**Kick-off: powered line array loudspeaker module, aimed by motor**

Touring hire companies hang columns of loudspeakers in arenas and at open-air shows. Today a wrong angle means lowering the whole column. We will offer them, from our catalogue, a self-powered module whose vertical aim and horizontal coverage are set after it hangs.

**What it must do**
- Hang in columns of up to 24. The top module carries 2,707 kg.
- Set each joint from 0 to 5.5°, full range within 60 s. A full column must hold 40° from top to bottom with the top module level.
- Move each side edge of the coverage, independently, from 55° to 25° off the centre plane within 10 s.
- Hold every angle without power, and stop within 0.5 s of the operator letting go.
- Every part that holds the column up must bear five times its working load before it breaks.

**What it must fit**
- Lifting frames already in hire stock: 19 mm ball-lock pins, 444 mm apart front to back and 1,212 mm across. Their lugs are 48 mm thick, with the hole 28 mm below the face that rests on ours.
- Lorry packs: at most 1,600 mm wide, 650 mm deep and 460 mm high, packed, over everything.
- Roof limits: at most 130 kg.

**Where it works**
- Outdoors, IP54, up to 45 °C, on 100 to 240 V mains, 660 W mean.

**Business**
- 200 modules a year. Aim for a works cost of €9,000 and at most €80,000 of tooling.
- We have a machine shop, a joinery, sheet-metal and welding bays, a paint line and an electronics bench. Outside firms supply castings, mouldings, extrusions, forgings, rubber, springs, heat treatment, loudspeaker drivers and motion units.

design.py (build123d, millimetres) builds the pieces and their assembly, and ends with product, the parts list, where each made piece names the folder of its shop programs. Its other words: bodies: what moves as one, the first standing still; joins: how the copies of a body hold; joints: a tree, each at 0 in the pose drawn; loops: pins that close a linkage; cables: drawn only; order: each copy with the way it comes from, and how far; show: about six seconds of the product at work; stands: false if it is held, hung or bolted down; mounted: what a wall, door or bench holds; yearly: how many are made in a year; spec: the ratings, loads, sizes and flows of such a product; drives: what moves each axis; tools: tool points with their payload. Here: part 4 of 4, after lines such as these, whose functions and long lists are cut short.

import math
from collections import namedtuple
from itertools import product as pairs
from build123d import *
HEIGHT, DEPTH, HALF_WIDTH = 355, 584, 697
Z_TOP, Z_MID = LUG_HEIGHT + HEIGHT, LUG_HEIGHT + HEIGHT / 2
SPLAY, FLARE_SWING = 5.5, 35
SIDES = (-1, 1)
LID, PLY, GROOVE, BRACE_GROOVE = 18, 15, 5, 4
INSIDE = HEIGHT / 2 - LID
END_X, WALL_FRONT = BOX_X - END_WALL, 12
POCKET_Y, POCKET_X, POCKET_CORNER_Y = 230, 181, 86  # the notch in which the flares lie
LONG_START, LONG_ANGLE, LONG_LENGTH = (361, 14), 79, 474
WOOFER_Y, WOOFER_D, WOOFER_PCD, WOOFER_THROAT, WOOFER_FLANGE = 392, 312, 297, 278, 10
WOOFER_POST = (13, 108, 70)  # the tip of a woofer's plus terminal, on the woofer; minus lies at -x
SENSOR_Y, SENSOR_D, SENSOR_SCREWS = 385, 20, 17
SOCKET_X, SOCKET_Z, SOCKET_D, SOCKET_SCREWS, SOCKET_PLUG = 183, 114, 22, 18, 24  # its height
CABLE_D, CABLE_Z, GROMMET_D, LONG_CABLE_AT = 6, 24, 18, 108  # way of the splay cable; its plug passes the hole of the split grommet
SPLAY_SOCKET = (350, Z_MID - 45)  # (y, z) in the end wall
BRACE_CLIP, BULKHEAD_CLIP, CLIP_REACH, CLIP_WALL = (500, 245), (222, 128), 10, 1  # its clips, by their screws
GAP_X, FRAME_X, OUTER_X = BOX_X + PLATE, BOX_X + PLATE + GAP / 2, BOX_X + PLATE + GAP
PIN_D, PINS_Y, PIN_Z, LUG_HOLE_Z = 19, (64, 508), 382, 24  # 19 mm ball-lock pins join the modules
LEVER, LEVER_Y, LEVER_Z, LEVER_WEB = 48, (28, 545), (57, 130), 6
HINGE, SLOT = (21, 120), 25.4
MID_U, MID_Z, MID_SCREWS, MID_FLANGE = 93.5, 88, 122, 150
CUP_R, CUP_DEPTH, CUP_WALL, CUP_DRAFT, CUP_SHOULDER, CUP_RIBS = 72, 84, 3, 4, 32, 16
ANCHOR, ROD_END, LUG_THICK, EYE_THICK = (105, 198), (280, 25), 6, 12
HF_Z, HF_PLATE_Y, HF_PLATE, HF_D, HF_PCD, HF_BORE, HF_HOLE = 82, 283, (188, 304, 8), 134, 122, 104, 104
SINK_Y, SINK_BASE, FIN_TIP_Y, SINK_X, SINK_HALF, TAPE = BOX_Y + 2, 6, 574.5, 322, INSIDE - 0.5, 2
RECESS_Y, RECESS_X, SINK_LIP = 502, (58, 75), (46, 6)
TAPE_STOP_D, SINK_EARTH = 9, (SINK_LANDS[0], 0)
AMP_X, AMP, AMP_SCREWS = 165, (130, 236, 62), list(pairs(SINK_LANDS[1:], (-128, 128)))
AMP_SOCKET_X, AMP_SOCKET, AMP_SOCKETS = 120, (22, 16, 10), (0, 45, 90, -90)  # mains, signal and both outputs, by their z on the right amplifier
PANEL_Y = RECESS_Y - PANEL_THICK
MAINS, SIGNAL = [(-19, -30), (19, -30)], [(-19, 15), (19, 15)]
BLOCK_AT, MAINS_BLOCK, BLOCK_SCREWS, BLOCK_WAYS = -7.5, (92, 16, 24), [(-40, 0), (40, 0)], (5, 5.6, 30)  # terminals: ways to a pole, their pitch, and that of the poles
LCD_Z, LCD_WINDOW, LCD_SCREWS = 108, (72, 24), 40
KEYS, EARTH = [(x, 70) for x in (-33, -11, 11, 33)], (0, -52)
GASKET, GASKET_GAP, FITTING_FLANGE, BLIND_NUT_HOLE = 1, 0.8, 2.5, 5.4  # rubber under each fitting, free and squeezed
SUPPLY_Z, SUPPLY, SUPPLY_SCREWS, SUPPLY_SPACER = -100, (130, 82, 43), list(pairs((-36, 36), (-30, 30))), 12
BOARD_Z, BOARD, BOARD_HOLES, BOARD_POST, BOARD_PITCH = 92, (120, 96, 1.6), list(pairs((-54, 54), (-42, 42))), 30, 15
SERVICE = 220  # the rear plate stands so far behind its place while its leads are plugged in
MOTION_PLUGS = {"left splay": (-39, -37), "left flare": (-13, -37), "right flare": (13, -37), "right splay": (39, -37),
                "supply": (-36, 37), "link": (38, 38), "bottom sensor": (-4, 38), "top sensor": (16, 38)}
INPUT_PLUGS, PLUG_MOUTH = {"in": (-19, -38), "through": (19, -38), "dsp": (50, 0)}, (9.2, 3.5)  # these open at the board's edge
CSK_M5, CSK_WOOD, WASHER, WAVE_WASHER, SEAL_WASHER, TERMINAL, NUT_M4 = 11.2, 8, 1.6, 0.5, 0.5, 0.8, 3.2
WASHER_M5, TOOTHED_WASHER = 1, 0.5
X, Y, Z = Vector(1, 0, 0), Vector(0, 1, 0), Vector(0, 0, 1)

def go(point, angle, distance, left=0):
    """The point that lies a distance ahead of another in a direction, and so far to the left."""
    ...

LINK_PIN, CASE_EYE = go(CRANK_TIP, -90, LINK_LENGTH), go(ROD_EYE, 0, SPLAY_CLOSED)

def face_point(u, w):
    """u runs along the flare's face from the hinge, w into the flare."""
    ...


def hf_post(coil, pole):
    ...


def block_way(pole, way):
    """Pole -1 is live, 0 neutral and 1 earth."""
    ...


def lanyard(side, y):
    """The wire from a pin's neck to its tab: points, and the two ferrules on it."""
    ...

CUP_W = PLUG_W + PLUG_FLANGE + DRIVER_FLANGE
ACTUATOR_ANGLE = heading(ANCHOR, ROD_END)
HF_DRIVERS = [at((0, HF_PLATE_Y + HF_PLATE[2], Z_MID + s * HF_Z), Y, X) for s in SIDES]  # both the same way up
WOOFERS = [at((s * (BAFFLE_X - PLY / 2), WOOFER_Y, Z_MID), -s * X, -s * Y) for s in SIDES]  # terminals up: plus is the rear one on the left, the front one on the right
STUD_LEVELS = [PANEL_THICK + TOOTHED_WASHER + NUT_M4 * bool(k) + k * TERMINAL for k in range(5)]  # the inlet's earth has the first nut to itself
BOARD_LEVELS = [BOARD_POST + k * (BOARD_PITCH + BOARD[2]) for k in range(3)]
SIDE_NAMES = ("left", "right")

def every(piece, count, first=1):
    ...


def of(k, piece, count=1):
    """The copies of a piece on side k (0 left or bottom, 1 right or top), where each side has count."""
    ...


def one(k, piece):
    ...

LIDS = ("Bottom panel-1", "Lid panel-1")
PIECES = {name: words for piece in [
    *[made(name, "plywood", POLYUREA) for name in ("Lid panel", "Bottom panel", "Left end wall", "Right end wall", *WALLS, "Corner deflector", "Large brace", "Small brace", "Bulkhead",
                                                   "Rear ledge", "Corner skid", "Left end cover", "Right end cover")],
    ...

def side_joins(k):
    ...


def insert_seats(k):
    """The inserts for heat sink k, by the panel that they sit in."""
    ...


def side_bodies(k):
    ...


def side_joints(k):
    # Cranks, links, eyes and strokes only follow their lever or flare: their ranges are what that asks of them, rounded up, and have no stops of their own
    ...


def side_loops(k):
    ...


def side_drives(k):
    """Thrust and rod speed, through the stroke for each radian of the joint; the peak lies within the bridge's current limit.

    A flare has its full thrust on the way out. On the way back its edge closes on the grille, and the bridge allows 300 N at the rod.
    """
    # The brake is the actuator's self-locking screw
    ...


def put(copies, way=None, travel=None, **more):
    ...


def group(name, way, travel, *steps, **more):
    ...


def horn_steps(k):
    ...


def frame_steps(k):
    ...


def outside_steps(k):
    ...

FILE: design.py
def flare_steps(k):
    s, side = SIDES[k], SIDE_NAMES[k]
    back, bushes, hinge_screws = Vector(s * face_point(0, 1)[0], face_point(0, 1)[1], 0), of(k, "Hinge bush", 2), of(k, "Hinge screw", 2)
    cups = [step for n in (2 * k, 2 * k + 1) for step in
            group(f"cup {n + 1}", back, 200, put(one(n, "Midrange cup")), put(one(n, "Cup gland"), back, 15), put(one(n, "Gland nut"), -back, 90),
                  put(one(n, "Cup gasket"), -back, 10))]
    return [
        *group(f"{side} flare", (-s * 0.31, -0.95, 0), 260, put(one(k, "Flare face")), put(one(k, "Right-hand skin"), s * Z, 20), put(one(k, "Left-hand skin"), -s * Z, 20),
               put(of(k, "Rod lug", 2), Y, 120), put(bushes[0], s * Z, 15), put(bushes[1], -s * Z, 15),
               put(of(k, "Phase plug", 2), back, 200), put(of(k, "Midrange", 2), back, 200), *cups,
               put(of(k, "Midrange screw", 8), -back, 30), put(of(k, "Midrange washer", 8), back, 20), put(of(k, "Midrange nut", 8), back, 20),
               put([one(k, "Flare actuator case"), one(k, "Flare actuator rod")], Y, 200), put(one(k, "Rod pivot screw"), Z, 40), put(one(k, "Rod pivot nut"), -Z, 15)),
        put([one(k, "Thrust washer"), one(k, "Hinge wave washer")], path=[Vector(-17 * s, -8, 0), -60 * Y]),
        put(hinge_screws[0], -s * Z, 25), put(hinge_screws[1], s * Z, 25), put(one(k, "Anchor pivot screw"), Z, 200),
    ]


def ledge_steps(k):
    ledge = one(k, "Rear ledge")
    way_in = [-30 * SIDES[k] * Z, 220 * Y]
    return [put(one(k, "Sensor gasket"), path=way_in), put(one(k, "Infrared sensor"), path=way_in), put(of(k, "Sensor screw", 2), path=way_in),
            *group(f"ledge {k + 1}", None, None, put(ledge), put(insert_seats(0)[ledge] + insert_seats(1)[ledge], Y, 20), put(one(k, "Ledge tape"), SIDES[k] * Z, 10),
                   path=[-5 * SIDES[k] * Z, 120 * Y]),
            put(of(k, "Ledge screw", 10), path=way_in)]


def per_side(steps):
    return steps(0) + steps(1)


ORDER = [
    put(LIDS[0]), put("Bulkhead-1", Z, 20), *per_side(horn_steps), put(LIDS[1], Z, 20),
    *per_side(frame_steps),
    *group("carrier", -Y, 300, put(every("Hinge post", 2)),
           *per_side(lambda k: group(f"cap {k + 1}", SIDES[k] * Z, 20, put(one(k, "Carrier cap")), put(of(k, "Cap dowel", 4), -SIDES[k] * Z, 15))),
           *[put(guide, Y, 120) for guide in every("Waveguide", 2)], put(every("Wave washer", 8), Y, 100), put(every("Waveguide screw", 8), Y, 100),
           put(every("Anchor clevis", 2), -Y, 20), put(every("Anchor screw", 4), -Y, 45)),
    *per_side(lambda k: [put(of(k, "Tongue screw", 5), SIDES[k] * Z, 15)]),
    put(every("Throat seal", 2), Y, 340), put("Backing plate-1", Y, 340),
    *per_side(lambda k: group(f"throat {k + 1}", Y, 380, put(one(k, "HF throat")), put(one(k, "Waveguide gasket"), Y, 10), put(one(k, "Throat O-ring"), -Y, 10))),
    put(every("Driver spacer", 6), Y, 330), put("Driver plate-1", Y, 300), put(every("Carrier bolt", 6), Y, 360),
    *per_side(lambda k: group(f"HF driver {k + 1}", Y, 420, put(one(k, "HF driver")), put(one(k, "Wave core"), -Y, 10))), put(every("HF screw", 8), Y, 300),
    *per_side(outside_steps), *per_side(flare_steps), *per_side(ledge_steps), put("Foam tape-1", Y, 80), put(every("Tape stop", 18), Y, 20),
    *group("rear plate", Y, SERVICE, put("Connector panel-1"), put([*every("Board standoff", 4), "Earth stud-1"], Y, 35), put(every("Panel nut", 6), -Y, 15),
           put([*every("Connector gasket", 4), "Display gasket-1", *every("Key seal", 4), *every("Sealing washer", 6)], Y, 10),
           put(["Mains inlet-1", "Mains outlet-1", *every("Signal connector", 2), "Display-1", *every("Key", 4)], Y, 35), put(every("Connector screw", 10), Y, 10), put(every("Key nut", 4), -Y, 35),
           *[put(copy, -Y, 15) for copy in ("Earth washer-1", "Earth lug-1", "Earth nut-1", *every("Earth lug", 3, 2), "Earth nut-2")],
           put("Mains block-1", -Y, 35), put(every("Block screw", 2), Y, 15),
           put(every("Supply spacer", 4), -Y, 15), put("Power supply-1", -Y, 20), put(every("Supply screw", 4), Y, 25),
           put("Input board-1", -Y, 10), put(of(0, "Board spacer", 4), -Y, 10), put("DSP card-1", -Y, 20), put(of(1, "Board spacer", 4), -Y, 10),
           put("Motion board-1", -Y, 10), put(every("Board screw", 4), -Y, 10),
           put(every("Seal cord", 2), Y, 10), put(every("Heat sink", 2), Y, 20), put(every("Panel screw", 6), Y, 15),
           put(every("Thermal pad", 2), -Y, 10), put(every("Amplifier", 2), -Y, 20), put(every("Amplifier screw", 8), -Y, 15),
           put(every("Earth washer", 2, 2), -Y, 10), put(every("Earth lug", 2, 5), -Y, 10), put(every("Earth screw", 2), -Y, 15)),
    put(every("Sink screw", 18), Y, 30),
]


# ---------------------------------------------------------------- cables
def cable(d, *points, finish="black rubber"):
    """Through points on the frame, or (body, point); each is passed in the direction from the one before to the one after."""
    bodies, spots = zip(*[(p[0], Vector(p[1])) if isinstance(tuple(p)[0], str) else ("frame", Vector(p)) for p in points])
    legs = [(b - a).normalized() for a, b in zip(spots, spots[1:])]
    ways = [legs[0], *((a + b).normalized() for a, b in zip(legs, legs[1:])), legs[-1]]
    return {"d": d, "finish": finish, "through": [[body, [round(v, 1) for v in spot], [round(v, 3) for v in way]] for body, spot, way in zip(bodies, spots, ways)]}


def mid(x, y, z):
    return x, y, Z_MID + z


def over_board(level, point, rise):
    return mid(point[0], RECESS_Y - BOARD_LEVELS[level] - BOARD[2] - rise, BOARD_Z + point[1])


def motion_plug(name):
    return [over_board(2, MOTION_PLUGS[name], rise) for rise in (0, 16)]


def input_plug(name):
    return [over_board(0, go(INPUT_PLUGS[name], 0 if name == "dsp" else -90, out), PLUG_MOUTH[1]) for out in (0, PLUG_MOUTH[0] + 3)]


FITTING_Y = RECESS_Y + GASKET_GAP
AMP_Y, SOCKET_ENDS, CONNECTOR_Y = SINK_Y - AMP[2], (POCKET_Y - SOCKET_PLUG, POCKET_Y + PLY + SOCKET_PLUG), FITTING_Y - 28
SUPPLY_Y, DSP_Y = PANEL_Y - SUPPLY_SPACER - SUPPLY[2], RECESS_Y - BOARD_LEVELS[1] - BOARD[2]


def amplifier(s, z, dx=0):
    return [mid(s * (AMP_SOCKET_X + dx), AMP_Y - AMP_SOCKET[2] - out, z) for out in (0, 10)]


def block_terminal(pole, way):
    return [mid(block_way(pole, way), PANEL_Y - MAINS_BLOCK[2] - out, BLOCK_AT) for out in (0, 4)]


def mains_tab(connector, pole):
    (x, z), (dx, dz) = MAINS[connector], ((-5, 2), (5, 2), (0, -7))[pole + 1]
    return [mid(x + dx, CONNECTOR_Y - out, z + dz) for out in (0, 4)]


def service_turn(start, toward, step, ahead=-Y):
    """One turn of a lead, tied in a foam sleeve. It pays out as far as the rear plate is drawn back."""
    r, angles = SERVICE / math.tau, [math.radians(a) for a in range(0, 361, 60)]
    return [Vector(start) + (ahead * math.sin(a) + toward * (1 - math.cos(a))) * r + X * step * a / math.tau for a in angles]


def behind_socket(s, dx, dz=0):
    return [mid(s * (SOCKET_X + dx), SOCKET_ENDS[1] + out, SOCKET_Z + dz) for out in (6, 0)]


def woofer_terminal(s, pole, dx=0):
    """Pole 1 is plus and takes the red lead, on either woofer."""
    x, y, z = WOOFER_POST
    return [(WOOFERS[s > 0] * Pos(pole * x, y + out, z - dx)).position for out in (8, 0)]


def hf_terminal(coil, driver, pole, dx):
    return [(HF_DRIVERS[driver > 0] * Pos(hf_post(coil, pole) + X * coil * dx + Z * out)).position for out in (3, 0)]


POLES, CORES = ((1, "red plastic"), (-1, "black plastic")), ("#6b4226 plastic", "blue plastic", "green plastic")


def side_cables(k):
    side, s = SIDE_NAMES[k], SIDES[k]
    level, flare = s * CABLE_Z, f"{side} flare"
    here = lambda *points: [mid(s * x, y, z) for x, y, z in points]
    turn = lambda name, step: service_turn(over_board(2, MOTION_PLUGS[name], 52), -Z, s * step)
    grommet = [(*go(LONG_START, LONG_ANGLE, LONG_CABLE_AT, left), level) for left in (10, 5, -6, -12)]
    gland = lambda z: [(flare, mid(s * (HINGE[0] + x), HINGE[1] + y, z)) for x, y in (face_point(MID_U, CUP_W + CUP_DEPTH + rise) for rise in (32, -10))]
    socket = lambda dx, dz: here((SOCKET_X + dx, SOCKET_ENDS[0], SOCKET_Z + dz), (SOCKET_X + dx, SOCKET_ENDS[0] - 8, SOCKET_Z + dz))
    in_wall = lambda *xs: [(s * x, *SPLAY_SOCKET) for x in xs]
    motor = go(ANCHOR, ACTUATOR_ANGLE, 100, 40)
    loop = CABLE_D / 2 + CLIP_WALL
    on_bulkhead = [(BULKHEAD_CLIP[0] + along, POCKET_Y + PLY + loop, BULKHEAD_CLIP[1] + CLIP_REACH) for along in (-9, 9)]
    on_brace = [(BRACE_CLIP[0] - CLIP_REACH, BRACE_CLIP[1] + along, s * (PLY / 2 + loop)) for along in (-9, 9)]
    return [
        cable(CABLE_D, *motion_plug(f"{side} splay"), *turn(f"{side} splay", 9),
              *here((68, 358, 56), (118, 346, 84), (150, 312, 128), (172, 270, 141), (196, 251, 139), *on_bulkhead, (250, 249, 135), (278, 228, 108), (318, 184, 50 + level / 2), (350, 142, level),
                    *grommet, (425, 122, level), (478, 175, level), (489, 218, 0.6 * level), *on_brace, (490, 272, 0.5 * level), (489, 298, 0.5 * level - 10), (488, 324, -28), (498, 344, -41)),
              *in_wall(END_X - SOCKET_PLUG - 6, END_X - SOCKET_PLUG)),
        cable(CABLE_D, *in_wall(END_X + PLY + SOCKET_PLUG, END_X + PLY + SOCKET_PLUG + 6), *here((611, 357, -45), (619, 378, -47), (614, 410, -53), (608, 438, -48)),
              *[(f"{side} splay case", (s * FRAME_X, CASE_EYE[0] - 58, CASE_EYE[1] - out)) for out in (120, 110)]),
        cable(5, *motion_plug(f"{side} flare"), *turn(f"{side} flare", 7), *here((32, 362, 70), (70, 342, 84), (125, 318, 92), (162, 298, 106)), *behind_socket(s, -4)),
        cable(5, *socket(0, -4), *here((198, 178, 106), (226, 160, 84), (236, 146, 58), (220, 146, 40)),
              *[(f"{side} flare case", mid(s * motor[0], motor[1], z)) for z in (26, 17)]),
        cable(4, *socket(-3, 4), *here((196, 178, 124), (232, 170, 126), (244, 182, 102), (214, 204, 88), (182, 194, 88)), *gland(MID_Z)),
        cable(4, *socket(4, 2), *here((208, 186, 112), (246, 180, 66), (242, 192, -20), (226, 204, -62), (196, 204, -84)), *gland(-MID_Z)),
        *[cable(2, *amplifier(s, -AMP_SOCKETS[2], -2 * pole), *service_turn(mid(s * (AMP_SOCKET_X - 2 * pole), 425, -AMP_SOCKETS[2]), Z, -8 * s),
                *here((95 - 2 * pole, 392, 8 * pole - 88), (45, 360, 20 * pole - HF_Z), (27, 349, 22 * pole - HF_Z)), *hf_terminal(s, -1, pole, 2), finish=colour) for pole, colour in POLES],
        *[cable(2, *hf_terminal(s, -1, pole, -2)[::-1], *here(*[(22 - 2 * pole, 348, z + 23 * pole) for z in (10 - HF_Z, 30 - HF_Z, HF_Z - 30, HF_Z - 10)]), *hf_terminal(s, 1, pole, -2), finish=colour)
          for pole, colour in POLES],
        cable(8, *block_terminal(s, 2), *here((40, 442, -7), (74, 424, -5), (108, 442, -2)), *amplifier(s, AMP_SOCKETS[0])[::-1]),
        cable(3, *here((19, CONNECTOR_Y, 12), (19, 464, 14), (19, 460, 26)), *input_plug(("in", "through")[k])[::-1], finish="grey plastic"),
        cable(3, *here((4, RECESS_Y - STUD_LEVELS[k + 1] - TERMINAL / 2, EARTH[1]), (22, 492, -51), (55, 488, -46), (78, 500, -32), (SINK_EARTH[0], 535, -16),
                       (SINK_EARTH[0], SINK_Y - TOOTHED_WASHER - TERMINAL, -4)), finish=CORES[2]),
        cable(3, *here((12, CONNECTOR_Y, 10), (12, 458, 12), (30, 444, 35), (36, DSP_Y - 6, 61)), finish="blue plastic"),
        cable(3, *here((50, DSP_Y, 100), (56, DSP_Y - 6, 100), (80, 450, 90), *([(104, 460, 56)] if k else [(96, 462, 20), (106, 462, -30)])), *amplifier(s, s * AMP_SOCKETS[1])[::-1], finish="grey plastic"),
        cable(3, *motion_plug(("bottom sensor", "top sensor")[k]),
              *([mid(4, y, z) for y, z in ((406, 112), (402, 20), (396, 0), (382, -6), (368, 0), (363, 20), (368, 95))] if k else [mid(-4, 406, 112), *service_turn(mid(-4, 402, -65), -Y, 5, -Z)]),
              mid(0, SENSOR_Y, s * (INSIDE - 24)), mid(0, SENSOR_Y, s * (INSIDE - 12)), finish="grey plastic"),
        *[cable(1.5, *lanyard(s, y)[0], finish="blackened steel") for y in PINS_Y],
    ]


# Rails and what hangs on them:
#   mains, 100-240 V, on the feed's 16 A breaker, all in 1.5 mm2: inlet -> terminal block -> outlet, both amplifiers and the 24 V supply, which have their own fuses.
#   Earth: inlet -> the panel's stud -> each heat sink and the block, and from there in each 3-core cable.
#   24 V 12.5 A from the supply -> motion board (15 A fuse) -> DSP card through the link cable, and through the board's power switch to the four bridges.
#   3.3 V 1 A from the motion board's converter: controller, watchdog, inclinometer, four potentiometers, both infrared sensors.
#   12 V 50 mA from the DSP card: input board.  5 V from the DSP card: display and keys.
#   Splay actuators, 3.5 A: bridges U1 and U4 (limit 4.2 A, which is their peak of 12 kN); 5-core cables, motor and potentiometer, through the vent and the long divider to a socket in each end wall.
#   Flare actuators, 1.5 A: bridges U2 and U3 (limit 2 A out, 0.8 A back); 5-core cables through the bulkhead sockets. The screws lock themselves; there is no brake coil.
#   The DSP card splits four bands, and the drivers of a band lie in parallel. Left amplifier: both woofers (4 ohm), and the HF drivers' upper coils (8 ohm).
#   Right amplifier: the four midranges through the bulkhead sockets (4 ohm), and the HF drivers' lower coils (8 ohm).
#   The DSP card reads each amplifier's temperature, and the chamber's from the motion board's controller; from 80 C it takes the level down, before a cut-out opens.
#   There is no stop button, since the module hangs out of reach. The DSP card sends pulses while the operator holds the control;
#   0.2 s after the last one the watchdog opens the power switch, whatever the controller and the bridges do.
CABLES = [
    *per_side(side_cables),
    *[cable(3, *amplifier(-1, AMP_SOCKETS[2], 2 * pole), *service_turn(mid(-AMP_SOCKET_X - 2 * pole, 420, AMP_SOCKETS[2]), -Z, -9), mid(-150 - 2 * pole, WOOFER_Y + 6 * pole + 4, 104),
            mid(-190, WOOFER_Y + 13 * pole, 128), mid(-220, WOOFER_Y + 13 * pole, 128), *woofer_terminal(-1, pole, -2), finish=colour) for pole, colour in POLES],

    # The woofers face each other, so their link crosses over in the middle: plus to plus, and minus to minus
    *[cable(3, *woofer_terminal(-1, pole, 2)[::-1],
            *[mid(s * x, WOOFER_Y + y - s * pole * WOOFER_POST[0], z) for s in SIDES for x, y, z in ((226, 0, 136), (190, -6, 147), (80, -34, 150 + 3 * pole))[::-s]],
            *woofer_terminal(1, pole, 2), finish=colour) for pole, colour in POLES],
    cable(4, *amplifier(1, AMP_SOCKETS[2]), *service_turn(mid(AMP_SOCKET_X, 420, AMP_SOCKETS[2]), -Z, 7), mid(138, 390, 74), mid(150, 360, 46), mid(166, 330, 62), mid(184, 300, 108), *behind_socket(1, 4, 3)),
    cable(4, *behind_socket(1, 4, -3)[::-1], *[mid(s * x, y, z) for s in (1, -1) for x, y, z in ((186, 292, 100), (165, 304, 55), (125, 305, 10), (70, 305, 0))[::s]], *behind_socket(-1, 4, -3)),
    cable(3, *mains_tab(0, -1), mid(-33, 459, -18), *block_terminal(-1, 0)[::-1], finish=CORES[0]),
    cable(3, *mains_tab(0, 0), mid(-13.6, 464.5, -25), mid(-12.6, 461.5, -18), mid(-11.6, 464.5, -11), *block_terminal(0, 0)[::-1], finish=CORES[1]),
    cable(3, *mains_tab(0, 1), mid(-16, 463, -39), mid(-9, 460, -42), mid(-2, 463, -44), mid(1, 471, -44), mid(0, 486, -43), mid(0, RECESS_Y - STUD_LEVELS[0] - TERMINAL, EARTH[1] + 4), finish=CORES[2]),
    cable(3, mid(3, RECESS_Y - STUD_LEVELS[3] - TERMINAL, EARTH[1] + 3), mid(7, 484, -47), mid(8, 452, -42), mid(12, 444, -26), mid(17, 452, -12), *block_terminal(1, 0)[::-1], finish=CORES[2]),
    cable(3, *mains_tab(1, -1), mid(10, 458, -27), mid(-3, 451, -22), mid(-16, 457, -12), *block_terminal(-1, 4)[::-1], finish=CORES[0]),
    cable(3, *mains_tab(1, 0), mid(17.6, 460, -18), *block_terminal(0, 4)[::-1], finish=CORES[1]),
    cable(3, *mains_tab(1, 1), mid(23, 459, -35), mid(33, 454, -24), mid(40, 459, -13), *block_terminal(1, 4)[::-1], finish=CORES[2]),
    cable(8, *block_terminal(0, 2), mid(0, 440, -9), mid(6, 414, -28), mid(19, 404, -60), mid(32, 413, -88), mid(36, SUPPLY_Y - 8, -98), mid(36, SUPPLY_Y, -98)),
    cable(6, mid(-55, SUPPLY_Y, -80), mid(-55, SUPPLY_Y - 8, -80), mid(-66, 408, -50), mid(-72, 402, 60), mid(-50, 402, 122), *motion_plug("supply")[::-1]),
    cable(3, *motion_plug("link"), mid(56, 416, 122), mid(70, 432, 116), mid(60, DSP_Y - 7, 112), mid(52, DSP_Y, 112), finish="grey plastic"),
    cable(2.5, *input_plug("dsp"), mid(71, 461, 89), mid(69, 449, 85), mid(56, DSP_Y - 5, 84), mid(50, DSP_Y, 84), finish="grey plastic"),
    cable(2, mid(-30, FITTING_Y - 14, LCD_Z), mid(-36, 481, LCD_Z), mid(-62, 478, LCD_Z), mid(-70, 458, LCD_Z), mid(-58, DSP_Y - 6, LCD_Z + 4), mid(-50, DSP_Y, LCD_Z + 4), finish="grey plastic"),
    *[cable(1.5, *[mid(x + s, y, level) for y, level in ((FITTING_Y - 17, z), (479, z + 4), (479, LCD_Z - 12), (FITTING_Y - 14, LCD_Z - 6))], finish="grey plastic")
      for x, z in KEYS for s in SIDES],
]

product = {
    "name": "Robotic line array loudspeaker module",
    "yearly": 200,
    "pieces": PIECES,
    "bodies": {"frame": [LIDS[0]], **side_bodies(0), **side_bodies(1)},
    "joins": [*per_side(side_joins), *[[part, "Connector panel-1", "press"] for part in (*every("Panel nut", 6), *every("Board standoff", 4), "Earth stud-1")]],
    "joints": per_side(side_joints),
    "loops": per_side(side_loops),
    "drives": per_side(side_drives),
    # 23 modules of up to 130 kg hang under the top one, half on each lever: 14.7 kN. Hung straight, their centre of mass lies at half depth and asks 2.5 kN of each actuator.
    # Curving moves it to the rear. The drive bears it 870 mm from the pivot: 1.8 degrees at all 23 joints, or 5.5 at 15, with the top module level.
    # The DSP card sums the moment at each joint from the inclinometers below it, and refuses angles that would take any joint past the drive's rating.
    "tools": [{"on": one(k, "Splay lever"), "at": [SIDES[k] * FRAME_X, DEPTH / 2, LEVER_Z[0]], "payload_kg": round(23 * 130 / 2)} for k in (0, 1)],
    "order": ORDER,
    "cables": CABLES,
    "show": [
        {"move": {"left splay": SPLAY, "right splay": SPLAY}, "seconds": 1.5},
        {"move": {"left flare": FLARE_SWING, "right flare": FLARE_SWING}, "seconds": 1.5},
        {"move": {"left flare": 0, "right flare": 20, "left splay": 2, "right splay": 2}, "seconds": 1.5},
        {"move": {"right flare": 0, "left splay": 0, "right splay": 0}, "seconds": 1.5},
    ],
    "stands": False,
    "mounted": every("Ball-lock pin", 4),  # it is flown from the module or the lifting frame above
    "spec": {"size": [2 * HALF_WIDTH, DEPTH, Z_TOP], "grams": 125000, "volts": 230, "watts": 660, "ip": 54, "ambient": 45, "use": "outdoor"},
}
